To: Design
From: Engineering manager
Subject: Kick-off, classroom robot car

The regional education authority is tendering for a small teaching car that follows a line, avoids obstacles and can be driven from a phone. It goes to lower secondary schools. We plan on 1,000 a year.

Pupils must see how it works, so the moving parts, boards and wiring stay in view. Lessons are written for the Uno R3 controller and its pin layout, and the phones use Bluetooth serial. Schools already own chargers for 11.1 V lithium packs: 12.6 V, 1 A, with a 5.5 x 2.1 mm plug. The car must charge from these with its cells in place and run for three hours.

It works indoors on smooth, level floors. The printed tracks have a 20 mm black line on white, and the car must find the line up to 45 mm either side of its middle. It must reach 0.5 m/s, turn round inside a 300 mm wide lane, and notice a box 100 mm high from 300 mm away.

Each car is stored in a tray with 220 x 170 x 190 mm inside, loose wires included. Pupils carry several trays at once, so keep a car under 650 g.

It will be handled roughly. Allow for a bump into a wall at 0.5 m/s, taken as 36 N on whatever is foremost, and 30 N downward on the controller when leads are plugged in. Pupils will also hold a driven wheel still, and that must not burn anything out. The authority does its own repairs, so a drive unit must be replaceable with hand tools and no soldering, and spares must be on open sale.

Aim for 40 US dollars a car in parts and labour, including any tooling spread over the first year.

We have a machine shop, sheet-metal and laser cutting, a small moulding shop, printers and assembly benches. Regular suppliers cover castings, circuit boards, pressings, turned parts, rubber and electronic modules.

## Design

Turning inside a 300 mm lane

A steered front axle needs a servo, a linkage and room to swing round. Two separately driven wheels turn the car about the middle of their axle with no extra mechanism. The farthest point is then the front corner of the line bar, 64 mm out and 113 mm ahead. That is a 130 mm radius, or a 260 mm circle.

The tray decides where the wheels go. Outside a 138 mm round deck, two 25 mm wheels would make the car at least 188 mm wide, against 170 mm allowed. So the lower deck is cut in to 89 mm across and the wheels stand in the cut-outs, 144 mm over the tyres.

Keeping it upright on two wheels

The centre of mass should lie about 5 mm ahead of the axle and 52 mm up. With one castor at the rear the car would fall on its nose. With one at the front it would rear up above 9.81 x 5/52 = 0.9 m/s² on a start. I use two bought swivel castors, front and rear.

Four points on a rigid deck can lift the driven wheels, so both castors hang slightly high. Their 8 mm standoffs leave the rollers 1.75 mm off the floor before the tyres take weight. I estimate 1 to 1.5 mm of sag. Standoffs of 9 mm would leave only 0.75 mm, and the castors would take the wheels' grip. With the front roller trailing 28 mm ahead of the axle, it carries 5/28, or 18%, and the wheels keep 82%. The price is that a step of a few millimetres or the foot of a ramp can lift a tyre.

Drive units anyone can buy

The TT gearmotor, 48 to 1, with its matching 65 mm wheel is sold everywhere, which suits the authority's repairs. A car of 0.56 kg accelerating at 1 m/s² needs 0.56 N. Rolling drag at 5% of weight adds 0.27 N. Together that is 0.83 x 0.0325/2 = 0.0135 N m a wheel, against 0.02 N m rated. At 0.02 N m the speed falls from 300 rpm free to about 220 rpm, or 0.75 m/s.

Each gearbox hangs between two acrylic T-shaped tabs, bolted through. Its top bears on the deck, so the wheel load goes straight up. The tabs stop it dropping and turning. Low screw heads leave 1.15 mm to the rim.

Flat sheet instead of a moulded body

A moulded chassis tool at some 8,000 dollars would put 8 dollars on every car in the first year, a fifth of the target. Laser-cut sheet needs no tool. The two decks have about 23,000 mm² of sheet. In 1 mm steel that weighs 180 g, against 69 g in 2.5 mm acrylic, and would take the car to about 670 g. Aluminium is light enough but could short the bare undersides of the boards. Acrylic it is, with every hole cut by the laser, because drilling cracks it.

Four 30 mm brass pillars join the decks. Cells, switch and power board go between them, and the controller, driver, radio and ultrasonic module go on or at the upper one. A third deck would spread the boards out, but its 32.5 mm would lift the wire loops from 167 to about 200 mm, over the tray's 190.

Seeing a 20 mm line

Five sensors across 90 mm stand 22.5 mm apart and leave gaps that a 20 mm line can hide in. Six would do. Comparators come four to a chip, so eight channels need no more chips than six. At 15.24 mm pitch they span 107 mm.

The reflective sensors work up to 15 mm from the floor. Soldered flat under the bar they would look from 20 mm. Posts 10 mm longer would cure that but raise the bending in the arms 24.3/14.3 times, or by 70%. Instead the sensors' long leads are formed in a jig to hang them 10 mm lower, so their faces are 10 mm up. They also sit 7 mm behind the bar's front edge, out of the way of a wall.

Taking the bump

The bar is foremost and takes the 36 N. In a square bump each of two arms gets 18 N, 14.3 mm below its mid-plane, or 257 N mm. With the arm splayed 28.5 degrees, 226 N mm of that bends it. The weakest section is at the post's hole, where 6.7 x 3 mm is left and the stress is 226/10.05 = 22 MPa. If one corner of the bar is hit, a single arm takes all 36 N, with 452/10.05 = 45 MPa. A 4.8 mm eye halfway along the arm would leave only 5.2 x 3 mm there and bring that to 58 MPa, so the arms have none. These figures leave out the arm's twist and, with one arm alone, up to 36 x sin 28.5° x 36 = 618 N mm of sideways bending at its root. Acetal yields at about 60 MPa and survives knocks that crack acrylic, so the arms are acetal. The acrylic outside each arm's root hole is only 1.8 mm wide. The push is inward, away from that edge, but the margin there is small.

Seeing the wall first

An HC-SR04 ultrasonic module stands at the upper deck's front edge, 88 mm up. The bar reaches 31 mm ahead of its cans, so anything touching the bar is still beyond the module's 20 mm blind zone. The bar's ten-wire ribbon, folded to 7.8 mm, rises through the 10 mm gap between the cans.

Power, charging and a held wheel

Three 18650 cells of 2.2 Ah give 11.1 V. Running takes (9 V x 0.5 A + 5 V x 0.3 A)/0.9/11.1 V = 0.6 A, so a charge lasts about 3.7 hours.

The motors accept 7.2 V at most. An L298N driver module drops at least 1.8 V at 1 A, which brings a 9 V rail down to that limit. It drops less at light load, so the motor's voltage must be measured there, and the rail lowered if it is over. At the full 7.2 V a held wheel would see 0.08 x 7.2/6 = 0.096 N m, which I take as the load. The driver drops more at a stall, so the motor draws about 1.4 A and gives about 0.075 N m. Each motor has its own resettable fuse, which holds 0.5 A and trips from 1 A.

One upright power board carries the converters, fuses and charge socket. The converters and fuses, like the line bar's comparators and lamps, are not drawn. It stands in slots in both decks, without screws. The charger plugs in from behind, above the switch. A diode stops a USB lead from driving the wheels while the main switch is off.

Wiring, assembly and repair

Signal wires are single push-on jumpers, which pupils can trace and replug. Pack, driver and motors use keyed plugs on the power board.

Pillars, standoffs and gearmotors go on the lower deck first, then the holder, castors, arms, switch, power board and cells. The upper deck and its modules follow, then the bar, wheels and jumpers. Foam tape holds controller and driver. Hot glue holds the ultrasonic module, radio and switch. Both are cheap and quick, but slower to undo than screws.

To change a drive unit, take off the wheel, upper deck, cells and holder. A spanner then reaches the upper lock nut through a window in the lower deck. The motor's contacts are drawn from their plug to pass the deck's 3.3 mm holes.

Check against the brief

- Tray, 220 x 170 x 190 mm: met, at about 185 x 145 x 167 mm with the rear castor swung out and wire loops included.
- Mass under 650 g: met. The pieces add up to about 560 g.
- 0.5 m/s: met by calculation, 0.75 m/s at rated torque.
- Turning in 300 mm: 260 mm by geometry. The wheels have no speed feedback, so drift during the turn is to be tested.
- Line found 45 mm either side: covered, with outer sensors at 53 mm. Detection is to be tested on the printed tracks.
- Box 100 mm high at 300 mm: to be tested. Lower objects may pass under the beam.
- Three hours: 3.7 by calculation from full cells. A diode in the charging path leaves them a little short of full, so this is to be tested.
- Charging in place from the schools' chargers: provided for, to be tested.
- Bump of 36 N: square on, the arms hold on paper, at 22 MPa against acetal's 60. With all of it on one corner of the bar that isn't shown: the twist and sideways bending must be added to the 45 MPa, and the arms made thicker if the total comes near yield. The corner bump and the deck's corners are to be tested. The car can go faster than 0.5 m/s, and the bar is no bumper for full speed.
- 30 N on the controller: not shown. The upper deck sees about 19 MPa and acrylic breaks at about 70, but that leaves out the notches at the ends of its slots. The peak there must be worked out, and the slots under the controller shortened if it is too high. The outer headers lie beyond the foam tape, so its grip there is to be tested.
- Held wheel: missed at part power, and to be tested at full power. At two thirds of full power the motor draws about 1.4 x 2/3 = 0.9 A, which may never trip the fuse. A smaller one has to be chosen by trial, and may cut out on repeated starts.
- Drive unit changed without soldering: met if the spare comes with leads and crimped contacts, though the holder must come out.
- Works in view: missed for the gears and motors, which are closed in their cases, and met for the rest. The authority must be asked whether one opened gearmotor per class will do.
- Uno R3, Bluetooth serial: met, with an Uno R3 board and an HC-05 serial module.
- Spares on open sale: met for drive units, wheels, castors, cells and modules. The line bar and power board are our own, so we put both on open sale from the first delivery and hold 50 of each in stock, one for every 20 cars of a year. The decks, tabs and arms can be cut again from flat sheet.
- 40 dollars: not costed. Laser-cut sheet, catalogue drive units and ready-made modules serve it. Parts and labour must be priced before we commit.

Still to settle

The model that follows doesn't have the smaller motor fuses yet.

- Holding up release: the motor fuses, the price, the authority's answer on the gears, and the sums and tests named above.

design.py (build123d, millimetres) builds the pieces and their assembly, and ends with product, the parts list, where each made piece names the folder of its shop programs. Its other words: bodies: what moves as one, the first standing still; joins: how the copies of a body hold; joints: a tree, each at 0 in the pose drawn; flexible: thin and springy; couples: gears, screws, belts and cables; rolls: how it runs on the floor; cables: drawn only; order: each copy with the way it comes from, and how far; show: about six seconds of the product at work; along: threaded on before the wire is fixed; yearly: how many are made in a year; spec: the ratings, loads, sizes and flows of such a product; drives: what moves each axis. Part 1 of 3:

FILE: design.py
"""Line-following and obstacle-avoiding car: two decks, two geared wheels, two castors, an eight-channel line bar.

The wheel axis lies along x; the car drives toward -y, and its own left is +x.
"""
import math
from collections import namedtuple

from build123d import *


UP, DOWN = (Align.CENTER, Align.CENTER, Align.MIN), (Align.CENTER, Align.CENTER, Align.MAX)
SIDES = {"left": 1, "right": -1}
PITCH = 2.54  # 0.1 inch headers
M3, M3_HOLE = 3, 3.3
NUT_H, LOCK_NUT_H, BUTTON_H, WAFER_H = 2.4, 4, 1.65, 0.8

# ---- The 65 mm wheel that is sold for TT gear motors: z outward from its middle
TYRE_D, TYRE_W = 65, 25
TYRE_WALL, TREAD_DEPTH, TREAD_BLOCKS, GROOVE_W, BLOCK_GAP = 2.4, 0.6, 24, 1.6, 2.6
SHOULDER_Z = 6.5  # the grooves between the middle and the shoulder blocks
TYRE_GRIP = 0.6  # the beads' radius is moulded this much under their seats, so they hold four times the stall torque
RIM_W, RIM_LIP_R, RIM_LIP_T = TYRE_W, 26, 1.3
RIM_SEAT_R, RIM_BORE_R = 24.6, 22.6
BEAD_W, BEAD_RIB_T = 2.6, 1.2
SPOKES, SPOKE_ANGLE = 5, 13  # from the socket's flats
SPOKE_ROOT_W, SPOKE_TIP_W, SPOKE_T, SPOKE_SUNK = 7.4, 5.4, 2.5, 0.6
SPOKE_RIB_W, SPOKE_RIB_H = 1.3, 5
STAR_R, DISH_R, DISH_DEPTH = 10.5, 7.5, 6
HUB_R, HUB_OUT, SOCKET_FLOOR = 4.4, 4.1, 1.6
SOCKET_GRIP, WHEEL_SCREW_L = 0.02, 6  # it goes on with about 35 N; the flats drive it, and a screw in the shaft's end keeps it on
WHEEL_X = 59.5
AXLE_Z = TYRE_D / 2

# ---- TT gear motor, as sold: the shaft is z, the motor lies at +x, the case splits at z = 0
BOX_NOSE, BOX_TAIL, BOX_T, BOX_CORNER = -11.5, 26, 18.8, 5
BOX_W, BOX_DRAFT = 22.5, 0.5
BOX_WALL = 1.5
BOX_FLOOR = BOX_T / 2 - BOX_WALL
NECK_END, NECK_R, NECK_FLAT = 36.3, 11.1, 8.7
BOLT_X, BOLT_PITCH = 20.5, 17.5  # TT mounting holes
TAPPING_D, PILOT_D = 1.7, 1.36
CASE_SCREW_X, CASE_SCREW_Y, CASE_SCREW_L, CASE_SCREW_SUNK = 23.1, 5.4, 12, 1.6
DOWEL_AT, DOWEL_D, DOWEL_L = 8.8, 1.6, 2
NOSE_LUG_X, NOSE_LUG_W, NOSE_LUG_T = -14.3, 5.4, 2.6
HOOK_X, HOOK_L, HOOK_W, HOOK_H = 29.5, 3, 4.4, 1.6
SHAFT_D, SHAFT_FLATS, SHAFT_OUT = 5.4, 3.7, 9  # TT wheel shaft
SHAFT_DRAFT = 0.6  # on the flatted end and in the wheel's socket
COLLAR_R, COLLAR_T = 3.8, 0.8  # locates the shaft against the case
SHAFT_PLAY, GEAR_PLAY, END_PLAY, CROWN_PLAY = 0.2, 0.15, 0.2, 0.1  # teeth and journals run in silicone grease
BOSS_H = 0.5
STRAP_T, STRAP_W, STRAP_START, STRAP_RADIUS, STRAP_EYE_D = 0.8, 10, 27, 3, 4
STRAP_WINDOW, STRAP_WINDOW_X = (HOOK_L + 0.4, HOOK_W + 0.4), HOOK_X + HOOK_L / 2 + 0.15
BOX_X = 32.3

# ---- Its gear train, 24/8 x 32/12 x 30/15 x 24/8 = 48
Gear = namedtuple("Gear", "teeth module shift tip root flare")  # tip and root are radii; flare thickens the root on each side
PRESSURE_ANGLE, TOOTH_THINNING = 20, 0.15  # degrees, and modules
PINION = Gear(8, 0.5, 0.45, 2.55, 1.55, 0)
FIRST_PINION, FIRST_WHEEL = Gear(12, 0.5, 0.35, 3.65, 2.45, 0), Gear(32, 0.5, 0.19, 8.65, 7.45, 0.05)
MIDDLE_PINION, MIDDLE_WHEEL = Gear(15, 0.5, 0.2, 4.35, 3.2, 0.05), Gear(30, 0.5, -0.2, 7.9, 6.75, 0.1)
LAST_PINION, OUTPUT = Gear(8, 0.7, 0.35, 3.6, 2.15, 0.03), Gear(24, 0.7, -0.28, 8.95, 7.5, 0.15)
CROWN_TEETH, CROWN_TIP_Z, CROWN_ROOT_Z = 24, -1.75, -2.65
CROWN_FLANKS = [(5.9, 0.46, 1.04), (6.9, 0.3, 1.56)]  # radius, tooth width at the tip and at the root
CROWN_Z = (-5.2, -4.1, 1.6)  # hub, disc, top of its pinion
SECOND_Z = (-1.5, -1, 1.2, 4.8)  # hub, wheel from and to, top of its pinion
THIRD_Z = (CROWN_Z[2] + END_PLAY, 3, 4.6, BOX_FLOOR - END_PLAY)
OUTPUT_Z = (SECOND_Z[3] + END_PLAY, 5.1, 7.5)  # hub, wheel from and to
PIN_X = MIDDLE_WHEEL.module * (MIDDLE_PINION.teeth + MIDDLE_WHEEL.teeth) / 2
PIN_D, PIN_L, PIN_TOP, PIN_PLAY = 1.5, 16, 9.1, 0.03  # it lies captive between two blind seats
AXLE_D, AXLE_L, AXLE_TOP = 2, 18, 10.5
PRESS, KNURL_L = 0.08, 4.5  # bores lie 0.08 under their steel; its knurls rise to 2.1 and bite 0.18, but are drawn flush
PINION_AT, PINION_L = 5, 4.5  # from the motor's face

# ---- Its 130 motor: the shaft points to +z from the can's front face
MOTOR_D, MOTOR_FLATS, MOTOR_L, MOTOR_CAP = 20.1, 15.1, 25, 5
MOTOR_SHAFT_D, MOTOR_SHAFT_L, MOTOR_BOSS_D, MOTOR_BOSS_H = 2, 9, 6.1, 1.6
MOTOR_TAIL_D, MOTOR_TAIL_H = 10, 2
MOTOR_TAB_X, MOTOR_TAB_Z, MOTOR_TAB_H = 6.3, -22.5, 2
ROTOR_D, ROTOR_Z = 12.6, (-15.5, -5.5)
STRAP_END = BOX_TAIL + MOTOR_L + MOTOR_TAIL_H

# ---- Decks; holes that are listed with +x have a twin at -x, except UPPER_HOLES
DECK_R, DECK_T = 69, 2.5
LOWER_Z = AXLE_Z + BOX_W / 2
LOWER_TOP = LOWER_Z + DECK_T
PILLAR_X, PILLAR_Y, PILLAR_L, PILLAR_STUD, HEX_AF = 33.4, 40.5, 30, 6, 4.7
UPPER_Z = LOWER_TOP + PILLAR_L
UPPER_TOP = UPPER_Z + DECK_T
WAIST_X, WAIST_Y, HORN_Y, HORN_R = 44.5, 37.5, 39, 2.5  # wheel cut-outs, and the horns beside them
TAB_W, TAB_HEAD_W, TAB_HEAD_H, TAB_FOOT, TAB_PLAY = 11, 17, 3, 4.5, 0.3
TAB_X = (BOX_X - (BOX_T + DECK_T) / 2, BOX_X + (BOX_T + DECK_T) / 2)  # inner, outer
SPANNER_WINDOW = (7, 14)  # beside each inner tab: the upper nut stands in it, and a spanner holds it from above
CROSS_X, CROSS_LONG, CROSS_SHORT = 18.5, (7, 20), (14, 8)  # room for encoder discs
CABLE_HOLE_Y, CABLE_HOLE_D = -18, 16
SHORT_SLOT_X, SHORT_SLOT_L = 6.6, 4.6
WIRE_HOLES = [(33.3, 55.7), (22.3, 52.3)]
SPARE_HOLES = [(42.8, 49.6), (23.2, 59.5), (8.2, 52), (33.3, -55.7), (23.2, -60.4), (19.2, -55.7), (14.8, -41), (0, -55.7), (0, -65.3),
               (14.4, -64.5)]
SLOT_W = 3.2
MIDDLE_SLOT_L, MIDDLE_SLOTS_Y = 44.6, (60.8, 54.8, 39, -46, -61)
SIDE_SLOT_X, SIDE_SLOTS_Y = (21.5, 59.5), (24.3, 14.2, 3, -9, -20.3)
FRONT_SLOT_Y, FRONT_SLOTS_X = -33.2, ((30.8, 53.6), (-54.6, -19.7))
UPPER_HOLES = [(20.9, -33.9), (25.7, -32), (-26.2, -26)]
OVAL_AT, OVAL_L = (37, 54), 5.6

# ---- One-inch swivel castors
CASTOR_Y, CASTOR_SWING = {"front": -40.3, "rear": 47}, {"front": 0, "rear": 180}
CASTOR_HOLES, CASTOR_PLATE, CASTOR_SHEET = (29.6, 24), (38, 32), 1
CASTOR_H, CASTOR_TRAIL, ROLLER_D, ROLLER_W = 34, 12, 25, 12.6
CASTOR_RACE_R, CASTOR_BALL, CASTOR_CROWN_Z = 9, 3, -5.4
KING_PIN_D, ROLLER_PIN_D = 5, 4
STANDOFF_L = 8  # both rollers hang 1.75 above the unloaded tyres' tread, and about 0.5 once tyres, journals and deck have taken the weight
CASTOR_TOP = LOWER_Z - STANDOFF_L

# ---- Arms and line bar; with their four screws slack the arms swing the bar sideways: they are drawn centred and clamped
ARM_ROOT, ARM_L, ARM_SPLAY = (42.8, -49.6), 36, 28.5
ARM_W, ARM_T, ARM_HEAD = 10, 3, (18, 6)
ARM_Z = LOWER_Z - ARM_T
POST_X = ARM_ROOT[0] + ARM_L * math.sin(math.radians(ARM_SPLAY))
POST_Y = ARM_ROOT[1] - ARM_L * math.cos(math.radians(ARM_SPLAY))
POST_L, WASHER_T = 12, 0.8
PCB_T = 1.6
BAR_L, BAR_W, BAR_POST_Y = 128, 36, 14  # the posts' holes stand 4 from both edges
BAR_Y, BAR_TOP = POST_Y - BAR_POST_Y, ARM_Z - POST_L
CHANNELS, CHANNEL_PITCH = 8, 6 * PITCH
SENSOR_Y, LAMP_Y = -10, -0.3  # from the bar's middle, like those below
SENSOR, SENSOR_CORNER, SENSOR_LEAD, SENSOR_ROWS = (5.8, 10.2, 7), 1.65, 0.5, 5.5  # TCRT5000L, which works at 0.2 to 15
SENSOR_CLIP_X, SENSOR_CLIP_D = 1.9, 2.5
SENSOR_DROP, SENSOR_SETBACK, SENSOR_KNEE = 10, 4.5, 2  # its long leads are joggled: its face hangs 10 from the floor, well behind the edge that takes the bumps
RESISTOR_PITCH = 3
CHIP_X, CHIP_Y, SPARE_CHIP_AT = 47, 9, (-23.5, 10)
BAR_HEADER_AT, BAR_PINS = (5, 14), ["SDA", "SCL", "5V", "GND", *[f"S{k + 1}" for k in range(CHANNELS)]]
POT_AT, POT_W, POT_H, POT_KNOB_D, POT_TOP = (29.5, 11.7), 9.8, 6.8, 6, 20
POT_PIN_Y, POT_PIN_PITCH, POT_LUG_X = -7.5, 2.5, 4.8  # 9 mm upright pattern

# ---- Supply
HOLDER, HOLDER_Y, HOLDER_FLOOR = (61, 77, 20), -8.5, 1.8
HOLDER_SCREW_Y, SPACER_L = 9, TAB_HEAD_H  # the screws stand between the cells
HOLDER_Z = LOWER_TOP + SPACER_L
CELL_D, CELL_L, CELL_BAY, CELL_PITCH, CELL_CLIP = 18.5, 65, 18.8, 20, 3.4  # 18650, which may reach 18.6
CELL_Z = HOLDER_FLOOR + CELL_D / 2 + 0.02
GUARD, GUARD_Y = (40, 12, 1), 12  # protection board on the holder's left wall
SWITCH_RIM, SWITCH_BODY, SWITCH_Y, SWITCH_TILT = (15, 10.5, 1.5), (13.2, 8.2, 10.5), 63.5, 11  # the decks' edges stand beyond the rocker and guard it
SWITCH_TABS_X, SWITCH_TAB, SLEEVE_D, SLEEVE_L = (0, 5), (0.8, 2.8, 6), 3.6, 10
SWITCH_Z = LOWER_TOP + SWITCH_RIM[1] / 2

# ---- Power board: upright behind the holder, with its tongues in both decks; its x runs to the car's right, its y up from the lower deck
POWER_W, POWER_H, POWER_Y = 64, PILLAR_L - 0.2, HOLDER_Y + HOLDER[1] / 2 + 2.5
POWER_ARCH = (38, 3)  # over the castor's screws
FEET_X, HEAD_X, TONGUE, TONGUE_RELIEF = (-26, 26), -6, (6, 2.3), 0.6
SOCKETS = {"Supply": (4, [(-23, 25.5)]), "Driver": (7, [(18, 25.5)]), "Motor": (2, [(16.5, 12), (25, 12)])}  # poles, places
XH_PITCH, XH_END, XH_SIDES, XH_H, XH_WALL, XH_FLOOR, XH_MATED = 2.5, 2.45, (-3.4, 2.35), 7, 0.8, 2, 9.8  # JST XH
JACK, JACK_AT, JACK_MOUTH, JACK_DEPTH, JACK_TABS = (11, 10, 13), (0, 23), 6.4, 9.5, [(0, 0), (0, -3.6), (3.8, 0)]  # for a 5.5 x 2.1 plug
LEAD_OUT = 1.4  # of every lead, beyond its board

# ---- Modules on the upper deck
PAD, PAD_CORNER = (30, 24, 2), 1  # double-sided foam tape; the masking paper is peeled off under tape and glue
BOARD_Z = UPPER_TOP + PAD[2]
PIN_SQUARE, PIN_OUT, HEADER_H, SOCKET_H = 0.64, 6, 2.5, 8.5
CONTACT = PIN_SQUARE - 0.02  # a socket's contact grips its pin
PLUG_W, PLUG_L, PLUG_MOUTH = 2.5, 14, 2
UNO_AT = (54.5, 22.8)  # its corner by the barrel jack; what follows is the Uno R3 pattern
UNO_OUTLINE = [(0, 0), (66, 0), (66, 2.5), (68.6, 5.1), (68.6, 37.8), (66, 40.4), (66, 51.8), (64.5, 53.3), (0, 53.3)]
UNO_HOLES = [(14, 2.5), (15.2, 50.8), (66, 7.6), (66, 35.6)]
UNO_SOCKETS = [((18.8, 50.8), "SCL SDA AREF GND1 D13 D12 D11 D10 D9 D8"), ((45.72, 50.8), "D7 D6 D5 D4 D3 D2 D1 D0"),
               ((27.94, 2.54), "NC IOREF RESET 3V3 5V GND2 GND3 VIN"), ((50.8, 2.54), "A0 A1 A2 A3 A4 A5")]
UNO_ICSP = [((64.9, 27.9), 2, 3), ((18.3, 46), 3, 2)]  # middle, columns, rows
UNO_CANS = [(17.7, 9.3), (24.9, 9.3)]
UNO_CHIP_AT, UNO_RESET_AT, UNO_USB_Y, UNO_JACK_Y = (46.4, 16.4), (5.8, 49), 38.1, 7.6
DRIVER_AT, DRIVER_W, DRIVER_HOLES = (-36.5, -6), 43, 37
SINK_X, SINK_W, SINK_H = (5.5, 10.5, 21.5), 23, 25  # front of its cheeks, seat of the chip, end of the fins
TERMINAL_PITCH, TERMINAL_D, TERMINAL_H, TERMINAL_MOUTH_Z = 5, 7.5, 10, 3.2
TERMINALS = {"front": (-8, -17.5, 0, 2), "rear": (-8, 17.5, 180, 2), "supply": (-17.5, 6.5, -90, 3)}  # x, y, turn, poles
DRIVER_HEADER_AT, DRIVER_PINS = (-18.7, -9), ["ENB", "IN4", "IN3", "IN2", "IN1", "ENA"]
DRIVER_LINK_AT = (-11, 9)  # the link is taken off, which parts the regulator from the supply
SONAR, SONAR_CAN_X, SONAR_CAN_D, SONAR_CAN_L, SONAR_PIN_Y = (45, 20), 13, 16, 12, -8.2  # HC-SR04
SONAR_PINS = ["VCC", "TRIG", "ECHO", "GND"]
SONAR_Z = UPPER_TOP + PLUG_W / 2 - SONAR_PIN_Y
RADIO, RADIO_AT, RADIO_TILT = (37, 16, 1.2), (20.5, 31, UPPER_TOP + 7.2), 30  # HC-05 on its carrier, face down
RADIO_MODULE, RADIO_MODULE_X, RADIO_CHIP, RADIO_CHIP_Y = (27, 13, 1), -4.5, (6, 7, 0.9), 1
RADIO_SLEEVE_X, RADIO_SLEEVE_T = (-11, 15), 0.2
RADIO_PINS, RADIO_PIN_Z = ["STATE", "RXD", "TXD", "GND", "VCC", "EN"], RADIO[2] + PLUG_W / 2
JUMPER_D, SUPPLY_D, MOTOR_WIRE_D = 1.3, 1.5, 2


def mirrored(points):
    return sorted({(s * x, y) for x, y in points for s in (1, -1)})


def row(count, pitch=PITCH):
    return [(k - (count - 1) / 2) * pitch for k in range(count)]


def lean(height, degrees):
    return height * math.tan(math.radians(degrees))


def turned(*outline):
    """A solid of revolution about z through (radius, z) corners."""
    with BuildPart() as body:
        with BuildSketch(Plane.XZ):
            Polygon(*outline, align=None)
        revolve(axis=Axis.Z)
    return body.part


def two_flats(d, across):
    with BuildSketch() as section:
        Circle(d / 2)
        Rectangle(2 * d, across, mode=Mode.INTERSECT)
    return section.sketch


PILLARS = mirrored([(PILLAR_X, PILLAR_Y), (PILLAR_X, -PILLAR_Y)])
CASTOR_FEET = [(x, y + dy) for y in CASTOR_Y.values() for x in row(2, CASTOR_HOLES[0]) for dy in row(2, CASTOR_HOLES[1])]
HOLDER_SCREWS = [(s * CELL_PITCH / 2, s * HOLDER_SCREW_Y) for s in SIDES.values()]
BOLTS = [(BOLT_X, y) for y in row(2, BOLT_PITCH)]
CASE_SCREWS = [(CASE_SCREW_X, y) for y in row(2, 2 * CASE_SCREW_Y)]
TONGUE_SLOT, TONGUE_Y = (TONGUE[0] + TAB_PLAY, PCB_T + TAB_PLAY), POWER_Y + PCB_T / 2
DOWELS = [(-DOWEL_AT, y) for y in row(2, 2 * DOWEL_AT)]


# ======== Laser-cut pieces

def make_lower_deck():
    with BuildPart() as deck:
        with BuildSketch() as plan:
            Circle(DECK_R)
            for s in (1, -1):  # wheel cut-outs
                corners = [(s * WAIST_X, -WAIST_Y), (s * (DECK_R - 10), -HORN_Y), (s * 2 * DECK_R, 0), (s * (DECK_R - 10), HORN_Y), (s * WAIST_X, WAIST_Y)]
                Polygon(*corners[::s], align=None, mode=Mode.SUBTRACT)
            fillet([v for v in plan.vertices() if abs(v.X) > WAIST_X + 1], HORN_R)
            fillet([v for v in plan.vertices() if abs(abs(v.X) - WAIST_X) < 0.01], 1)
            with Locations(*mirrored([(TAB_X[0], BOLT_X)])):  # slots for the inner tabs
                Rectangle(DECK_T + TAB_PLAY, TAB_W + TAB_PLAY, mode=Mode.SUBTRACT)
            with Locations(*mirrored([(TAB_X[1] + DECK_T / 2, BOLT_X)])):  # notches for the outer ones
                Rectangle(2 * DECK_T + TAB_PLAY, TAB_W + TAB_PLAY, mode=Mode.SUBTRACT)
            with Locations(*mirrored([(TAB_X[0] - (DECK_T + SPANNER_WINDOW[0]) / 2, BOLT_X)])):
                RectangleRounded(*SPANNER_WINDOW, 1, mode=Mode.SUBTRACT)
            with Locations(*[(-x, TONGUE_Y) for x in FEET_X]):
                Rectangle(*TONGUE_SLOT, mode=Mode.SUBTRACT)
            with Locations(*mirrored([(CROSS_X, 0)])):
                Rectangle(*CROSS_LONG, mode=Mode.SUBTRACT)
                Rectangle(*CROSS_SHORT, mode=Mode.SUBTRACT)
            with Locations(*mirrored([(SHORT_SLOT_X, 0)])):
                SlotOverall(SHORT_SLOT_L, M3_HOLE, mode=Mode.SUBTRACT)
            with Locations((0, CABLE_HOLE_Y)):
                Circle(CABLE_HOLE_D / 2, mode=Mode.SUBTRACT)
            with Locations(*PILLARS, *CASTOR_FEET, *HOLDER_SCREWS, *mirrored([ARM_ROOT, *WIRE_HOLES, *SPARE_HOLES])):
                Circle(M3_HOLE / 2, mode=Mode.SUBTRACT)
        extrude(amount=DECK_T)
    return deck.part


def make_upper_deck():
    slots = [(-MIDDLE_SLOT_L / 2, MIDDLE_SLOT_L / 2, y) for y in MIDDLE_SLOTS_Y] + [(*ends, FRONT_SLOT_Y) for ends in FRONT_SLOTS_X]
    slots += [(s * SIDE_SLOT_X[0], s * SIDE_SLOT_X[1], y) for y in SIDE_SLOTS_Y for s in (1, -1)]
    with BuildPart() as deck:
        with BuildSketch():
            Circle(DECK_R)
            for start, end, y in slots:
                with Locations(((start + end) / 2, y)):
                    SlotOverall(abs(end - start), SLOT_W, mode=Mode.SUBTRACT)
            with Locations(*mirrored([OVAL_AT])):
                SlotOverall(OVAL_L, M3_HOLE, mode=Mode.SUBTRACT)
            with Locations((-HEAD_X, TONGUE_Y)):  # under the radio
                Rectangle(*TONGUE_SLOT, mode=Mode.SUBTRACT)
            with Locations(*PILLARS, *UPPER_HOLES):
                Circle(M3_HOLE / 2, mode=Mode.SUBTRACT)
        extrude(amount=DECK_T)
    return deck.part


def make_motor_tab():
    """Its origin lies between the two holes; the head rests on the lower deck."""
    neck, foot = LOWER_TOP - AXLE_Z, -BOLT_PITCH / 2 - TAB_FOOT
    with BuildPart() as tab:
        with BuildSketch() as plan:
            with Locations((0, (neck + foot) / 2)):
                Rectangle(TAB_W, neck - foot)
            with Locations((0, neck + TAB_HEAD_H / 2)):
                Rectangle(TAB_HEAD_W, TAB_HEAD_H)
            levels = plan.vertices().group_by(Axis.Y)
            fillet(levels[0] + levels[-1], 2)
            with GridLocations(0, BOLT_PITCH, 1, 2):
                Circle(M3_HOLE / 2, mode=Mode.SUBTRACT)
        extrude(amount=DECK_T)
    return tab.part


def make_arm():
    """From the root hole along +x."""
    with BuildPart() as arm:
        with BuildSketch() as plan:
            with Locations((ARM_L / 2, 0)):
                Rectangle(ARM_L, ARM_W)
            with Locations((ARM_L, 0)):
                Circle(ARM_W / 2)
            with Locations((1 - ARM_HEAD[1] / 2, 0)):
                RectangleRounded(ARM_HEAD[1], ARM_HEAD[0], 1)
            with Locations((0, 0), (ARM_L, 0)):
                Circle(M3_HOLE / 2, mode=Mode.SUBTRACT)
        extrude(amount=ARM_T)
    return arm.part


# ======== Circuit boards

BAR_HEADER_PINS = [(BAR_HEADER_AT[0] + x, BAR_HEADER_AT[1]) for x in row(len(BAR_PINS))]
POT_PINS = [(x, POT_PIN_Y) for x in row(3, POT_PIN_PITCH)]
POT_LUGS = [(x, 0) for x in row(2, 2 * POT_LUG_X)]
SENSORS = [(x, SENSOR_Y) for x in row(CHANNELS, CHANNEL_PITCH)]
BAR_HOLES = mirrored([(POST_X, BAR_POST_Y)])
LEAD_HOLE, LUG_HOLE = 1, 1.8


def make_line_bar():
    with BuildPart() as board:
        with BuildSketch():
            Rectangle(BAR_L, BAR_W)
            with Locations(*BAR_HOLES):
                Circle(1.6, mode=Mode.SUBTRACT)
            with Locations(*SENSORS):
                with GridLocations(2 * SENSOR_CLIP_X, 0, 2, 1):
                    Circle(SENSOR_CLIP_D / 2, mode=Mode.SUBTRACT)
                with GridLocations(PITCH, SENSOR_ROWS, 2, 2):
                    Circle(LEAD_HOLE / 2, mode=Mode.SUBTRACT)
            with Locations(*BAR_HEADER_PINS):
                Circle(LEAD_HOLE / 2, mode=Mode.SUBTRACT)
            with Locations(POT_AT):
                with Locations(*POT_PINS):
                    Circle(LEAD_HOLE / 2, mode=Mode.SUBTRACT)
                with Locations(*POT_LUGS):
                    Circle(LUG_HOLE / 2, mode=Mode.SUBTRACT)
        extrude(amount=PCB_T)
    return board.part


def make_power_board():
    tongues = [(x, 0) for x in FEET_X] + [(HEAD_X, POWER_H)]
    with BuildPart() as board:
        with BuildSketch():
            with Locations((0, POWER_H / 2)):
                RectangleRounded(POWER_W, POWER_H, 1)
            RectangleRounded(POWER_ARCH[0], 2 * POWER_ARCH[1], 1, mode=Mode.SUBTRACT)
            with Locations(*tongues):
                RectangleRounded(TONGUE[0], 2 * TONGUE[1], 0.8)
                with GridLocations(TONGUE[0] + 2 * TONGUE_RELIEF, 0, 2, 1):
                    Circle(TONGUE_RELIEF, mode=Mode.SUBTRACT)
            for poles, places in SOCKETS.values():
                with Locations(*places):
                    with GridLocations(XH_PITCH, 0, poles, 1):
                        Circle(LEAD_HOLE / 2, mode=Mode.SUBTRACT)
            with Locations(JACK_AT):
                with Locations(*JACK_TABS):
                    Circle(LUG_HOLE / 2, mode=Mode.SUBTRACT)
        extrude(amount=PCB_T)
    return board.part


# ======== Bought: case of the TT gear motor; both halves are drawn with the split at z = 0 and their floor toward +z

def drafted_block(x0, x1, y0, y1, height, draft, nose=0.0, corner=0.0):
    """A block that narrows upward; nose rounds its corners at x0, corner those at x1."""
    with BuildPart() as block:
        with BuildSketch() as plan:
            with Locations(((x0 + x1) / 2, (y0 + y1) / 2)):
                Rectangle(x1 - x0, y1 - y0)
            for end, radius in ((0, nose), (-1, corner)):
                if radius:
                    fillet(plan.vertices().group_by(Axis.X)[end], radius)
        extrude(amount=height, taper=draft)
    return block.part


def flat_barrel(x0, x1, radius, flat):
    """The upper half of a motor-shaped prism, with draft on its ends."""
    with BuildPart() as barrel:
        with Locations(((x0 + x1) / 2, 0, 0)):
            Cylinder(radius, x1 - x0 + 2, rotation=(0, 90, 0))
        add(drafted_block(x0, x1, -2 * radius, 2 * radius, flat, 0.6), mode=Mode.INTERSECT)
    return barrel.part


def case_skin(inner):
    """The outside of a case half, solid."""
    with BuildPart() as skin:
        add(drafted_block(BOX_NOSE, BOX_TAIL, -BOX_W / 2, BOX_W / 2, BOX_T / 2, BOX_DRAFT, BOX_CORNER, 1))
        chamfer(skin.faces().sort_by(Axis.Z)[-1].edges(), 0.3)
        add(flat_barrel(BOX_TAIL - 2, NECK_END, NECK_R, NECK_FLAT))
        add(drafted_block(NOSE_LUG_X - NOSE_LUG_W / 2, BOX_NOSE + 1, -NOSE_LUG_W / 2, NOSE_LUG_W / 2, NOSE_LUG_T / 2, 1, 1.5))
        with BuildSketch(Plane.XZ):  # hook for the strap, with a ramp toward the motor
            Polygon((HOOK_X, NECK_FLAT), (HOOK_X + HOOK_L, NECK_FLAT), (HOOK_X + 1, NECK_FLAT + HOOK_H), (HOOK_X, NECK_FLAT + HOOK_H), align=None)
        extrude(amount=HOOK_W / 2, both=True)
        with Locations((0, 0, BOX_T / 2)):  # lengthens the shaft's bearing
            Cone(4.3, 4, BOSS_H, align=UP)
        with Locations((PIN_X, 0, BOX_T / 2)):  # locating peg on the inner half, cap over the pin's seat on the outer
            Cone(2, 1.9, 2 if inner else BOSS_H, align=UP)
        if inner:
            with Locations(*[(x, y, BOX_T / 2 - CASE_SCREW_SUNK) for x, y in CASE_SCREWS]):
                Cone(1.7, 1.75, CASE_SCREW_SUNK, align=UP, mode=Mode.SUBTRACT)
    return skin.part


def case_half(inner):
    half_w, seat = BOX_W / 2 - BOX_WALL, (MOTOR_D / 2 + 0.05, MOTOR_FLATS / 2 + 0.05)
    with BuildPart() as room:  # for the gears; two blocks beside the pinion carry the screws
        add(drafted_block(BOX_NOSE + BOX_WALL, BOX_TAIL - BOX_WALL, -half_w, half_w, BOX_FLOOR, BOX_DRAFT, 9))
        for y in (3.2, -3.2 - BOX_W):
            add(drafted_block(BOLT_X - 2.7, BOX_TAIL + 2, y, y + BOX_W, BOX_FLOOR, -1, 3.5), mode=Mode.SUBTRACT)
    with BuildPart() as half:
        add(case_skin(inner))
        add(room.part, mode=Mode.SUBTRACT)
        add(flat_barrel(BOX_TAIL - 0.08, NECK_END + 2, *seat), mode=Mode.SUBTRACT)
        with Locations((BOX_TAIL - 1, 0, 0)):  # centres the motor's boss
            Cylinder(MOTOR_BOSS_D / 2 + 0.05, 4, rotation=(0, 90, 0), mode=Mode.SUBTRACT)
        if inner:
            with Locations((PIN_X, 0, CROWN_PLAY - CROWN_Z[0])):  # the crown gear thrusts against this boss
                Cone(1.9, 2, BOX_FLOOR + CROWN_Z[0] - CROWN_PLAY, align=UP)
        with Locations((PIN_X, 0, 0)):
            Cylinder((PIN_D + PIN_PLAY) / 2, PIN_L - PIN_TOP if inner else PIN_TOP + END_PLAY, align=UP, mode=Mode.SUBTRACT)
        Cylinder((SHAFT_D + SHAFT_PLAY) / 2, BOX_T, align=UP, mode=Mode.SUBTRACT)
        with Locations(*BOLTS):
            Cylinder(1.55, BOX_T / 2, align=UP, mode=Mode.SUBTRACT)
        with Locations((NOSE_LUG_X, 0)):
            Cylinder(1, NOSE_LUG_T, align=UP, mode=Mode.SUBTRACT)
        with Locations(*CASE_SCREWS):
            if inner:
                Cone(1.05, 0.95, BOX_T / 2, align=UP, mode=Mode.SUBTRACT)
            else:
                Cylinder(TAPPING_D / 2, 5.5, align=UP, mode=Mode.SUBTRACT)
        with Locations(*DOWELS):
            if inner:
                Cylinder(DOWEL_D / 2 + 0.05, DOWEL_L + 0.5, align=UP, mode=Mode.SUBTRACT)
            else:
                add(turned((0, -DOWEL_L), (DOWEL_D / 2 - 0.3, -DOWEL_L), (DOWEL_D / 2, 0.3 - DOWEL_L), (DOWEL_D / 2, 0), (0, 0)))
    return half.part


def make_inner_case():
    return case_half(inner=True)


def make_outer_case():
    return case_half(inner=False)


def make_motor_strap():
    """In the gearbox's frame: it passes behind the motor, and its windows catch the hooks on the neck."""
    with BuildPart() as strap:
        with BuildSketch(Plane.XZ):
            with Locations((STRAP_START, 0)):
                RectangleRounded(2 * (STRAP_END + STRAP_T - STRAP_START), 2 * (NECK_FLAT + STRAP_T), STRAP_RADIUS + STRAP_T)
                RectangleRounded(2 * (STRAP_END - STRAP_START), 2 * NECK_FLAT, STRAP_RADIUS, mode=Mode.SUBTRACT)
                Rectangle(STRAP_END, STRAP_END, align=(Align.MIN, Align.CENTER), mode=Mode.INTERSECT)
        extrude(amount=STRAP_W / 2, both=True)
        with Locations((STRAP_WINDOW_X, 0, 0)):
            Box(*STRAP_WINDOW, 2 * BOX_T, mode=Mode.SUBTRACT)
        with Locations((STRAP_END, 0, 0)):  # clears the end of the motor's shaft
            Cylinder(STRAP_EYE_D / 2, 4 * STRAP_T, rotation=(0, 90, 0), mode=Mode.SUBTRACT)
    return strap.part


# ======== Bought: its gears, each about its own axis, at its level in the gearbox

def spur(gear, turn=0.0):
    """Involute teeth, the first on +x."""
    teeth, module, shift, tip, root, flare = gear
    angle, pitch_r = math.radians(PRESSURE_ANGLE), module * teeth / 2
    base = pitch_r * math.cos(angle)
    thick, foot = module * (math.pi / 2 + 2 * shift * math.tan(angle) - TOOTH_THINNING), max(base, root + 0.3 * module)

    def half(r):
        there = math.acos(min(1, base / r))
        return thick / (2 * pitch_r) + math.tan(angle) - angle - math.tan(there) + there

    flank = lambda side, r: Vector(r, 0).rotate(Axis.Z, side * math.degrees(half(r)))
    heel = lambda side: Vector(root, 0).rotate(Axis.Z, side * math.degrees((half(foot) * foot + flare) / root))
    with BuildLine() as tooth:
        for side in (-1, 1):
            ThreePointArc(*[flank(side, r) for r in (foot, (foot + tip) / 2, tip)])
            Line(heel(side), flank(side, foot))
        Line(flank(-1, tip), flank(1, tip))
        Line(heel(1), heel(-1).rotate(Axis.Z, 360 / teeth))
    return Face(Wire([edge.rotate(Axis.Z, turn + 360 * k / teeth) for k in range(teeth) for edge in tooth.edges()]))


def toothed(gear, z0, z1, on_pin=False):
    """Gears on the axle turn a tooth toward the pin, and those on the pin a gap toward the axle."""
    with BuildPart() as wheel:
        extrude(Plane.XY.offset(z0) * spur(gear, 180 + 180 / gear.teeth if on_pin else 0), z1 - z0, dir=(0, 0, 1))
    return wheel.part


def bore(d, z0, z1, lead=0.2):
    """A hole with a lead-in at z0."""
    way = math.copysign(lead, z1 - z0)
    return turned((0, z0), (d / 2 + lead, z0), (d / 2, z0 + way), (d / 2, z1), (0, z1))


def make_motor_pinion():
    with BuildPart() as pinion:
        add(toothed(PINION, 0, PINION_L))
        add(bore(MOTOR_SHAFT_D - PRESS, 0, PINION_L, 0.15), mode=Mode.SUBTRACT)
    return pinion.part


def make_crown_gear():
    hub, disc, top = CROWN_Z
    with BuildPart() as tooth:
        for radius, tip, root in CROWN_FLANKS:
            with BuildSketch(Plane.YZ.offset(radius)):
                Polygon((-root / 2, CROWN_ROOT_Z), (root / 2, CROWN_ROOT_Z), (tip / 2, CROWN_TIP_Z), (-tip / 2, CROWN_TIP_Z), align=None)
        loft(ruled=True)
    with BuildPart() as crown:
        add(turned((0, hub), (2.4, hub), (2.5, disc), (7.1, disc), (7.1, CROWN_ROOT_Z), (0, CROWN_ROOT_Z)))
        with PolarLocations(0, CROWN_TEETH, start_angle=180 / CROWN_TEETH):
            add(tooth.part)
        add(toothed(FIRST_PINION, CROWN_ROOT_Z, top, on_pin=True))
        add(bore(PIN_D + GEAR_PLAY, hub, top, 0.3), mode=Mode.SUBTRACT)
    return crown.part


def cluster(levels, wheel, pinion, hub_r, on_pin):
    hub, low, high, top = levels
    with BuildPart() as gear:
        add(toothed(wheel, low, high, on_pin))
        add(toothed(pinion, high, top, on_pin))
        with Locations((0, 0, hub)):
            Cone(hub_r, hub_r + 0.1, low - hub, align=UP)
        add(bore((PIN_D if on_pin else AXLE_D) + GEAR_PLAY, hub, top), mode=Mode.SUBTRACT)
    return gear.part


def make_second_gear():
    """It runs free on the output axle."""
    return cluster(SECOND_Z, FIRST_WHEEL, MIDDLE_PINION, 2.7, on_pin=False)


def make_third_gear():
    return cluster(THIRD_Z, MIDDLE_WHEEL, LAST_PINION, 2.1, on_pin=True)


def shaft_end():
    """Journal and flatted end, from the case's floor outward."""
    r, shoulder, end = SHAFT_D / 2, BOX_T / 2 + BOSS_H + END_PLAY, BOX_T / 2 + SHAFT_OUT
    with BuildPart() as shaft:
        add(turned((0, OUTPUT_Z[2]), (COLLAR_R, OUTPUT_Z[2]), (COLLAR_R - 0.1, BOX_FLOOR - END_PLAY), (r, BOX_FLOOR - END_PLAY), (r, shoulder), (0, shoulder)))
        extrude(Plane.XY.offset(shoulder) * two_flats(SHAFT_D, SHAFT_FLATS), end - shoulder, taper=SHAFT_DRAFT)
        chamfer(shaft.faces().sort_by(Axis.Z)[-1].edges(), 0.3)
        with Locations((0, 0, end)):  # pilot for the wheel's screw
            Cone(PILOT_D / 2 - 0.06, PILOT_D / 2, 6.8, align=DOWN, mode=Mode.SUBTRACT)
    return shaft.part


def make_output_gear():
    hub, low, high = OUTPUT_Z
    with BuildPart() as gear:
        add(toothed(OUTPUT, low, high))
        add(shaft_end())
        with Locations((0, 0, hub)):
            Cone(2.7, 2.8, low - hub, align=UP)
        add(bore(AXLE_D - PRESS, hub, AXLE_TOP, 0.3), mode=Mode.SUBTRACT)
    return gear.part


def make_inner_stub():
    """The shaft's second end; z points away from the wheel."""
    start = END_PLAY - SECOND_Z[0]
    with BuildPart() as stub:
        add(shaft_end())
        add(turned((0, start), (2.5, start), (2.7, OUTPUT_Z[2] - COLLAR_T), (COLLAR_R, OUTPUT_Z[2] - COLLAR_T), (COLLAR_R, OUTPUT_Z[2]), (0, OUTPUT_Z[2])))
        add(bore(AXLE_D - PRESS, start, AXLE_L - AXLE_TOP, 0.3), mode=Mode.SUBTRACT)
    return stub.part


# ======== Bought: wheel

SPOKE_TOP = RIM_W / 2 - SPOKE_SUNK
SPOKE_Z = SPOKE_TOP - SPOKE_T
HUB_Z = -RIM_W / 2 - HUB_OUT
SOCKET_Z = BOX_X + BOX_T / 2 + SHAFT_OUT - WHEEL_X  # the shaft's end
DISH_Z = SPOKE_TOP - DISH_DEPTH
BEAD_Z = RIM_W / 2 - RIM_LIP_T


def rim_window():
    """Between the spoke on +x and the next; it widens toward the outside."""
    step = 360 / SPOKES
    with BuildPart() as window:
        for z, grow in ((SPOKE_Z, 0), (SPOKE_TOP, 0.2)):
            reach, tip, root = RIM_BORE_R + grow, SPOKE_TIP_W / 2 - grow, SPOKE_ROOT_W / 2 - grow
            outer, inner = Vector(math.sqrt(reach**2 - tip**2), tip), Vector(STAR_R + 0.5, root)
            across = lambda p: Vector(p.X, -p.Y).rotate(Axis.Z, step)
            middle = lambda r: Vector(r, 0).rotate(Axis.Z, step / 2)
            with BuildSketch(Plane.XY.offset(z)):
                with BuildLine():
                    Line(inner, outer)
                    ThreePointArc(outer, middle(reach), across(outer))
                    Line(across(outer), across(inner))
                    ThreePointArc(across(inner), middle(STAR_R - 0.6 - grow), inner)
                make_face()
        loft(ruled=True)
    return window.part


def make_rim():
    edge, rib, dish = RIM_W / 2, BEAD_Z - BEAD_W, DISH_Z
    seat = [(RIM_SEAT_R, rib - BEAD_RIB_T - 0.2), (RIM_LIP_R, rib - BEAD_RIB_T), (RIM_LIP_R, rib - 0.1), (RIM_SEAT_R, rib),
            (RIM_SEAT_R, BEAD_Z), (RIM_LIP_R, BEAD_Z + 0.1), (RIM_LIP_R, edge - 0.3), (RIM_LIP_R - 0.5, edge)]
    with BuildPart() as rib_web:
        with BuildSketch(Plane.XY.offset(SPOKE_Z)):
            with Locations(((DISH_R + 0.5 + RIM_SEAT_R - 0.5) / 2, 0)):
                Rectangle(RIM_SEAT_R - DISH_R - 1, SPOKE_RIB_W)
        extrude(amount=-SPOKE_RIB_H, taper=1.5)
    with BuildPart() as rim:
        add(turned((RIM_BORE_R + 1.2, -edge), *[(r, -z) for r, z in seat[::-1]], *seat, (RIM_BORE_R + 1.2, edge), (RIM_BORE_R + 0.4, SPOKE_TOP),  # barrel
                   (DISH_R, SPOKE_TOP), (DISH_R - 0.6, dish), (HUB_R - 1.7, dish), (HUB_R - 2, SOCKET_Z + SOCKET_FLOOR), (1, SOCKET_Z + SOCKET_FLOOR), (1, HUB_Z),  # dish
                   (HUB_R - 0.3, HUB_Z), (HUB_R, HUB_Z + 0.3), (HUB_R + 0.3, dish - 1.8), (DISH_R + 1.1, dish - 1.8), (DISH_R + 1.5, SPOKE_Z),  # hub
                   (RIM_BORE_R, SPOKE_Z), (RIM_BORE_R + 0.6, 0.6 - edge)))
        with PolarLocations(0, SPOKES, start_angle=SPOKE_ANGLE):
            add(rim_window(), mode=Mode.SUBTRACT)
            add(rib_web.part)
        extrude(Plane.XY.offset(HUB_Z) * two_flats(SHAFT_D - SOCKET_GRIP, SHAFT_FLATS - SOCKET_GRIP), SOCKET_Z - HUB_Z, taper=SHAFT_DRAFT, mode=Mode.SUBTRACT)  # TT wheel socket
        chamfer(rim.faces().sort_by(Axis.Z)[0].inner_wires()[0].edges(), 0.4)
        add(turned((RIM_SEAT_R - 0.4, edge), (RIM_SEAT_R, edge - 0.3), (RIM_SEAT_R + 0.4, edge)), mode=Mode.SUBTRACT)  # ring in the outer lip
    return rim.part


def tyre_body(inset, bead):
    """A filled tyre: its crown and shoulders lie inset under the tread, and bead is the outline from the sidewall inward."""
    crown, side = TYRE_D / 2 - inset, TYRE_W / 2 - inset
    shoulder, wall = (crown - 1.2, side - 3.6 + inset / 3), (crown - 4.4 + inset * 0.7, side)
    with BuildPart() as body:
        with BuildSketch(Plane.XZ):
            with BuildLine():
                ThreePointArc((shoulder[0], -shoulder[1]), (crown, 0), shoulder)
                for s in (1, -1):
                    ThreePointArc((shoulder[0], s * shoulder[1]), (crown - 2.4 + inset / 4, s * (side - 1.1 + inset / 10)), (wall[0], s * wall[1]))
                    Polyline(*[(r, s * z) for r, z in (wall, *bead, (0, bead[-1][1]), (0, 0))])
            make_face()
        revolve(axis=Axis.Z)
    return body.part


def tyre_room():
    """The hollow inside the tyre and between its beads."""
    heel = BEAD_Z - BEAD_W
    with BuildPart() as room:
        add(tyre_body(TYRE_WALL, [(RIM_LIP_R + 0.2, heel + 0.3), (RIM_SEAT_R - TYRE_GRIP, heel)]))
        Cylinder(RIM_SEAT_R - TYRE_GRIP, 2 * BEAD_Z)
    return room.part


def make_tyre():
    step, crown = 360 / TREAD_BLOCKS, TYRE_D / 2
    floor = crown - TREAD_DEPTH
    with BuildPart() as sipes:  # one pitch of the grooves across the tread
        with BuildSketch(Plane.XZ):  # between the shoulder blocks
            for s in (1, -1):
                corners = [(floor - 0.5, SHOULDER_Z), (crown + 1, SHOULDER_Z), (crown + 1, TYRE_W / 2), (floor - 2.6, TYRE_W / 2), (floor - 1.4, TYRE_W / 2 - 2.4)]
                Polygon(*[(r, s * z) for r, z in corners[::s]], align=None)
        extrude(amount=BLOCK_GAP / 2, both=True)
        with BuildSketch(Plane.YZ.offset(floor - 0.2)):  # slanted, in the two middle rows
            for s in (1, -1):
                with Locations((s * 2.4, s * SHOULDER_Z / 2)):
                    Rectangle(GROOVE_W, SHOULDER_Z, rotation=s * 15)
        extrude(amount=2)
    with BuildPart() as tyre:
        add(tyre_body(0, [(RIM_LIP_R + 0.4, TYRE_W / 2), (RIM_LIP_R + 0.05, TYRE_W / 2 - 0.3), (RIM_LIP_R + 0.05, BEAD_Z + 0.1), (RIM_SEAT_R - TYRE_GRIP, BEAD_Z)]))
        add(tyre_room(), mode=Mode.SUBTRACT)
        with BuildSketch(Plane.XZ):  # three grooves round it
            with Locations((floor - 0.3, 0), (floor - 0.7, SHOULDER_Z), (floor - 0.7, -SHOULDER_Z)):
                Rectangle(3, GROOVE_W, align=(Align.MIN, Align.CENTER))
        revolve(axis=Axis.Z, mode=Mode.SUBTRACT)
        with PolarLocations(0, TREAD_BLOCKS, start_angle=step / 2):
            add(sipes.part, mode=Mode.SUBTRACT)
    return tyre.part


# ======== Bought: fasteners

def cross_recess(d, head_d, head_h, depth):
    with BuildPart() as recess:
        with BuildSketch(Plane.XY.offset(head_h)):
            Rectangle(head_d / 2, 0.2 * d)
            Rectangle(0.2 * d, head_d / 2)
        extrude(amount=-depth)
    return recess.part


def pan_screw(d, length, head_d, head_h, point):
    r = head_d / 2
    with BuildPart() as screw:
        with BuildSketch(Plane.XZ):
            with BuildLine():
                Polyline((0.55 * r, head_h), (0, head_h), (0, -length), (d / 2 - point[0], -length), (d / 2, point[1] - length), (d / 2, 0), (r, 0), (r, 0.45 * head_h))
                RadiusArc((r, 0.45 * head_h), (0.55 * r, head_h), -0.7 * r)
            make_face()
        revolve(axis=Axis.Z)
        add(cross_recess(d, head_d, head_h, 0.6 * head_h), mode=Mode.SUBTRACT)
    return screw.part


def m3_screw(length):
    return pan_screw(M3, length, 5.6, 2.4, (0.35, 0.35))


def make_short_screw():
    return m3_screw(6)


def make_post_screw():
    return m3_screw(8)


def make_arm_screw():
    return m3_screw(10)


def make_castor_screw():
    return m3_screw(5)


def tapping_screw(length):
    return pan_screw(TAPPING_D, length, 3.2, 1.4, (0.7, 1.35))


def make_case_screws():
    with BuildPart() as screws:
        with Locations(*CASE_SCREWS):
            add(tapping_screw(CASE_SCREW_L))
    return screws.part


def make_wheel_screw():
    return tapping_screw(WHEEL_SCREW_L)


def socket_screw(outline, top):
    with BuildPart() as screw:
        add(turned(*outline))
        with BuildSketch(Plane.XY.offset(top)):
            RegularPolygon(1, 6, major_radius=False)
        extrude(amount=-1.1, mode=Mode.SUBTRACT)
    return screw.part


def button_screw(length):
    return socket_screw([(0, -length), (1.15, -length), (1.5, 0.35 - length), (1.5, 0), (2.85, 0), (2.85, 0.25), (2.6, 0.66), (2, 1.25), (1.2, BUTTON_H), (0, BUTTON_H)], BUTTON_H)


def make_pillar_screw():
    """A wafer head, which clears the motor's can by 0.4."""
    with BuildPart() as screw:
        add(turned((0, -8), (1.15, -8), (1.5, -7.65), (1.5, 0), (3, 0), (3, WAFER_H - 0.2), (2.8, WAFER_H), (0, WAFER_H)))
        add(cross_recess(M3, 5, WAFER_H, 1.4), mode=Mode.SUBTRACT)
    return screw.part


def make_motor_screw():
    """A low head, which clears the rim."""
    return button_screw(30)


def make_holder_screw():
    return socket_screw([(0, -12), (1.2, -12), (1.5, -11.7), (1.5, -1.86), (3.36, 0), (0, 0)], 0)


def hexagon(across, length):
    """A hexagon bar with turned ends and its flats across y."""
    r = 0.59 * across
    with BuildPart() as bar:
        add(turned((0, 0), (across / 2, 0), (r, 0.3), (r, length - 0.3), (across / 2, length), (0, length)))
        with BuildSketch():
            RegularPolygon(across / 2 + 0.001, 6, major_radius=False)
        extrude(amount=length, mode=Mode.INTERSECT)
    return bar.part


def threaded_hexagon(across, length):
    with BuildPart() as piece:
        add(hexagon(across, length))
        Cylinder(M3 / 2, length, align=UP, mode=Mode.SUBTRACT)
    return piece.part


def make_nut():
    return threaded_hexagon(5.5, NUT_H)


def make_lock_nut():
    with BuildPart() as nut:
        add(threaded_hexagon(5.5, NUT_H))
        add(turned((M3 / 2, NUT_H), (2.6, NUT_H), (2.6, LOCK_NUT_H - 0.4), (2.2, LOCK_NUT_H), (M3 / 2, LOCK_NUT_H)))  # holds the nylon ring
    return nut.part


def make_castor_standoff():
    return threaded_hexagon(HEX_AF, STANDOFF_L)


def make_bar_post():
    return threaded_hexagon(HEX_AF, POST_L)


def make_pillar():
    top = PILLAR_L + PILLAR_STUD
    with BuildPart() as pillar:
        add(hexagon(HEX_AF, PILLAR_L))
        add(turned((0, PILLAR_L), (M3 / 2, PILLAR_L), (M3 / 2, top - 0.3), (M3 / 2 - 0.3, top), (0, top)))
        Cylinder(M3 / 2, 7, align=UP, mode=Mode.SUBTRACT)
    return pillar.part


def make_washer():
    return turned((1.6, 0), (4.5, 0), (4.5, WASHER_T), (1.6, WASHER_T))


def make_spacer():
    return turned((1.6, 0), (3, 0), (3, SPACER_L), (1.6, SPACER_L))


def dowel(d, length):
    return turned((0, 0), (0.4 * d, 0), (d / 2, d / 10), (d / 2, length - d / 10), (0.4 * d, length), (0, length))


def make_gear_pin():
    return dowel(PIN_D, PIN_L)


def knurl(d):
    """The grooves of a straight knurl, from z = 0."""
    with BuildPart() as grooves:
        with PolarLocations(d / 2, 10):
            Box(0.2, 0.2, KNURL_L, rotation=(0, 0, 45), align=UP)
    return grooves.part


def make_axle():
    with BuildPart() as axle:
        add(dowel(AXLE_D, AXLE_L))
        with Locations((0, 0, 0), (0, 0, AXLE_L - KNURL_L)):
            add(knurl(AXLE_D), mode=Mode.SUBTRACT)
    return axle.part


# ======== Bought: the gear motor's 130 motor, with its flats across y

def make_motor_can():
    length = MOTOR_L - MOTOR_CAP
    with BuildPart() as can:
        extrude(two_flats(MOTOR_D, MOTOR_FLATS), -length)
        fillet(can.faces().sort_by(Axis.Z)[-1].edges(), 0.6)
        extrude(Plane.XY.offset(-0.6) * two_flats(MOTOR_D - 1.2, MOTOR_FLATS - 1.2), -length, mode=Mode.SUBTRACT)
        Cylinder(MOTOR_BOSS_D / 2, MOTOR_BOSS_H, align=UP)  # holds the front bush
        Cylinder(MOTOR_SHAFT_D / 2 + 0.03, 4 * MOTOR_BOSS_H, mode=Mode.SUBTRACT)
    return can.part

def make_motor_magnets():
    with BuildPart() as magnets:
        with BuildSketch(Plane.XY.offset(ROTOR_Z[0] - 1)):
            Circle(MOTOR_D / 2 - 0.6)
            Rectangle(MOTOR_D, 11, mode=Mode.INTERSECT)
            Circle(ROTOR_D / 2 + 0.5, mode=Mode.SUBTRACT)
        extrude(amount=ROTOR_Z[1] - ROTOR_Z[0] + 2)
    return magnets.part


def make_motor_cap():
    with BuildPart() as cap:
        extrude(Plane.XY.offset(-MOTOR_L) * two_flats(MOTOR_D, MOTOR_FLATS), MOTOR_CAP)
        chamfer(cap.faces().sort_by(Axis.Z)[0].edges(), 0.6)
        extrude(Plane.XY.offset(1.2 - MOTOR_L) * two_flats(MOTOR_D - 2.4, MOTOR_FLATS - 2.4), MOTOR_CAP, mode=Mode.SUBTRACT)
        with Locations((0, 0, -MOTOR_L)):  # holds the rear bush
            Cylinder(MOTOR_TAIL_D / 2, MOTOR_TAIL_H, align=DOWN)
            Cylinder(MOTOR_SHAFT_D / 2 + 0.03, 4 * MOTOR_TAIL_H, mode=Mode.SUBTRACT)
        add(make_motor_brushes(), mode=Mode.SUBTRACT)
    return cap.part


def make_motor_brushes():
    """Two leaves on the commutator, each ending in a solder tab on the flat at +y."""
    with BuildPart() as brushes:
        for s in (1, -1):
            top = MOTOR_FLATS / 2 + MOTOR_TAB_H
            path = [(s * MOTOR_TAB_X, top), (s * MOTOR_TAB_X, 4), (s * 1.85, 2), (s * 1.85, -1.5)]
            with BuildSketch(Plane.XY.offset(MOTOR_TAB_Z - 0.9)):
                Polygon(*(path + [(x + s * 0.3, y - 0.2 * (0 < y < top)) for x, y in path[::-1]])[::s], align=None)
            extrude(amount=1.8, dir=(0, 0, 1))
    return brushes.part


def make_motor_rotor():
    with BuildPart() as rotor:
        with Locations((0, 0, MOTOR_SHAFT_L)):
            Cylinder(MOTOR_SHAFT_D / 2, MOTOR_SHAFT_L + MOTOR_L + MOTOR_TAIL_H, align=DOWN)
        with Locations((0, 0, MOTOR_SHAFT_L - KNURL_L)):
            add(knurl(MOTOR_SHAFT_D), mode=Mode.SUBTRACT)
        with BuildSketch(Plane.XY.offset(ROTOR_Z[0])):  # three-pole laminations
            Circle(ROTOR_D / 2)
            Circle(ROTOR_D / 2 - 0.9, mode=Mode.SUBTRACT)
            with PolarLocations(ROTOR_D / 2, 3, start_angle=60):
                Rectangle(3, 1.8, mode=Mode.SUBTRACT)
            with PolarLocations(2.9, 3):
                Rectangle(5.6, 1.8)
            Circle(1.9)
        extrude(amount=ROTOR_Z[1] - ROTOR_Z[0])
        with Locations((0, 0, 1.3 - MOTOR_L)):  # commutator
            Cylinder(1.8, 4.5, align=UP)
        with Locations((0, 0, -0.7)):  # thrust collar
            Cylinder(1.8, 2, align=DOWN)
    return rotor.part


def make_motor_windings():
    stack = ROTOR_Z[1] - ROTOR_Z[0]
    with BuildPart() as coil:
        with BuildSketch(Plane.YZ.offset(2)):
            with Locations((0, sum(ROTOR_Z) / 2)):
                RectangleRounded(5, stack + 3.2, 1.6)
                Rectangle(1.8, stack, mode=Mode.SUBTRACT)
        extrude(amount=2.7)
    with BuildPart() as windings:
        with PolarLocations(0, 3):
            add(coil.part)
    return windings.part


# ======== Bought: castor, with the plate's top at z = 0 and the roller trailing toward +y

ROLLER_AT = (0, CASTOR_TRAIL, ROLLER_D / 2 - CASTOR_H)
BALL_Z = CASTOR_CROWN_Z + CASTOR_BALL / 2


def make_castor_plate():
    t, race, under = CASTOR_SHEET, BALL_Z + CASTOR_BALL / 2 + 0.03, CASTOR_CROWN_Z - CASTOR_SHEET - 0.1
    with BuildPart() as plate:
        with BuildSketch():
            RectangleRounded(*CASTOR_PLATE, 4)
            with GridLocations(*CASTOR_HOLES, 2, 2):
                Circle(1.8, mode=Mode.SUBTRACT)
            Circle(CASTOR_RACE_R + 3, mode=Mode.SUBTRACT)
        extrude(amount=-t)
        add(turned((CASTOR_RACE_R + 3, 0), (CASTOR_RACE_R + 1.5, race + t), (4, race + t), (3.5, -0.3), (0, -0.3), (0, under - 1), (3.5, under - 1), (4, under),  # king pin
                   (KING_PIN_D / 2, under), (KING_PIN_D / 2, race), (CASTOR_RACE_R + 2, race), (CASTOR_RACE_R + 3.5, -t), (CASTOR_RACE_R + 3.5, 0)))  # upper race
    return plate.part


def make_castor_balls():
    with BuildPart() as balls:
        with PolarLocations(CASTOR_RACE_R, 16):
            with Locations((0, 0, BALL_Z)):
                Sphere(CASTOR_BALL / 2)
    return balls.part


def make_castor_fork():
    t, gap, crown = CASTOR_SHEET, ROLLER_W + 1.4, CASTOR_CROWN_Z
    rim = CASTOR_RACE_R + CASTOR_BALL / 2 + 0.1
    with BuildPart() as fork:
        add(turned((KING_PIN_D / 2 + 0.1, crown - t), (rim + 0.3, crown - t), (rim + t, crown - 0.3), (rim + t, BALL_Z + 0.8), (rim, BALL_Z + 0.8), (rim, crown), (KING_PIN_D / 2 + 0.1, crown)))
        for x in (gap / 2, -gap / 2 - t):  # legs
            with BuildSketch(Plane.YZ.offset(x)):
                Polygon((-7, crown - t), (-5.5, crown - 5), (CASTOR_TRAIL - 2.4, ROLLER_AT[2] - 3.2), (CASTOR_TRAIL + 3.8, ROLLER_AT[2] + 1.2), (7.5, crown - t), align=None)
                with Locations(ROLLER_AT[1:]):
                    Circle(4)
            extrude(amount=t)
        with Locations(Location(ROLLER_AT, (0, 90, 0))):  # rivet
            Cylinder(ROLLER_PIN_D / 2, gap + 2 * t)
            with Locations(*[(0, 0, z) for z in row(2, gap + 2 * t + 0.8)]):
                Cylinder(3, 0.8)
    return fork.part


def make_castor_roller():
    with BuildPart() as roller:
        Cylinder(ROLLER_D / 2, ROLLER_W)
        fillet(roller.edges().filter_by(GeomType.CIRCLE), 2)
        with Locations(*[(0, 0, z) for z in row(2, ROLLER_W)]):
            Cylinder(ROLLER_D / 2 - 3, 7, mode=Mode.SUBTRACT)
        Cylinder(4, ROLLER_W + 1)
        Cylinder(ROLLER_PIN_D / 2 + 0.1, 2 * ROLLER_W, mode=Mode.SUBTRACT)
    return roller.part


# ======== Bought: supply

CELLS = [(x, (-1, 1, -1)[k]) for k, x in enumerate(row(3, CELL_PITCH))]  # place, and the way that its plus end points along y
CONTACT_Y = HOLDER[1] / 2 - 1.5  # inside of the end walls
CELL_PLUS_Y = CONTACT_Y - 1.4


def make_cell_holder():
    width, length, height = HOLDER
    with BuildPart() as tray:
        with BuildSketch():
            RectangleRounded(width, length, 1)
        extrude(amount=height)
        with Locations((0, 0, HOLDER_FLOOR)):
            Box(width - 2.2, 2 * CONTACT_Y, height, align=UP, mode=Mode.SUBTRACT)
        for y in row(2, length * 0.6):  # cradles that reach past the cells' middle and clip them in
            with BuildSketch(Plane.XZ.offset(y)):
                Rectangle(width - 1, CELL_Z + CELL_CLIP, align=(Align.CENTER, Align.MIN))
                with Locations(*[(x, HOLDER_FLOOR + CELL_BAY / 2 + 0.01) for x, _ in CELLS]):
                    Circle(CELL_BAY / 2, mode=Mode.SUBTRACT)
            extrude(amount=1, both=True)
        with Locations((0, 0, height)):  # room for fingers
            Box(2 * width, length / 2, 16, mode=Mode.SUBTRACT)
        with Locations(*[(x, y - HOLDER_Y, HOLDER_FLOOR) for x, y in HOLDER_SCREWS]):
            CounterSinkHole(1.6, 3.36, counter_sink_angle=90)
    return tray.part


def make_holder_contacts():
    """A plate with a stud at each plus end, and a plate with a conical spring at each minus end."""
    length = CONTACT_Y + CELL_PLUS_Y - CELL_L - 0.5  # drawn 0.3 into the cell, which it presses
    coil = Helix(pitch=length / 3, height=length, radius=5.5, cone_angle=-20)
    with BuildPart() as spring:
        with BuildSketch(Plane(coil @ 0, z_dir=coil % 0)):
            Circle(0.35)
        sweep(path=coil, is_frenet=True)
    with BuildPart() as contacts:
        for x, way in CELLS:
            with Locations(*[(x, y, CELL_Z) for y in row(2, 2 * CONTACT_Y - 0.4)]):
                Box(14, 0.4, 12)
            with Locations(Location((x, way * CELL_PLUS_Y, CELL_Z), (-90 * way, 0, 0))):
                Cylinder(3, 1, align=UP)
            with Locations(Location((x, -way * (CONTACT_Y - 0.45), CELL_Z), (-90 * way, 0, 0))):
                add(spring.part)
    return contacts.part


def make_cell():
    r = CELL_D / 2
    return turned((0, 0), (r - 0.4, 0), (r, 0.5), (r, CELL_L - 1.7), (r - 0.4, CELL_L - 1.2), (3.3, CELL_L - 1.2), (3.3, CELL_L), (0, CELL_L))


def make_protection_board():
    with BuildPart() as board:
        Box(*GUARD, align=UP)
        with Locations(*[(x, 0, GUARD[2]) for x in row(4, 7)]):  # guard chip, balancer and two switches
            Box(5, 4, 1.5, align=UP)
    return board.part
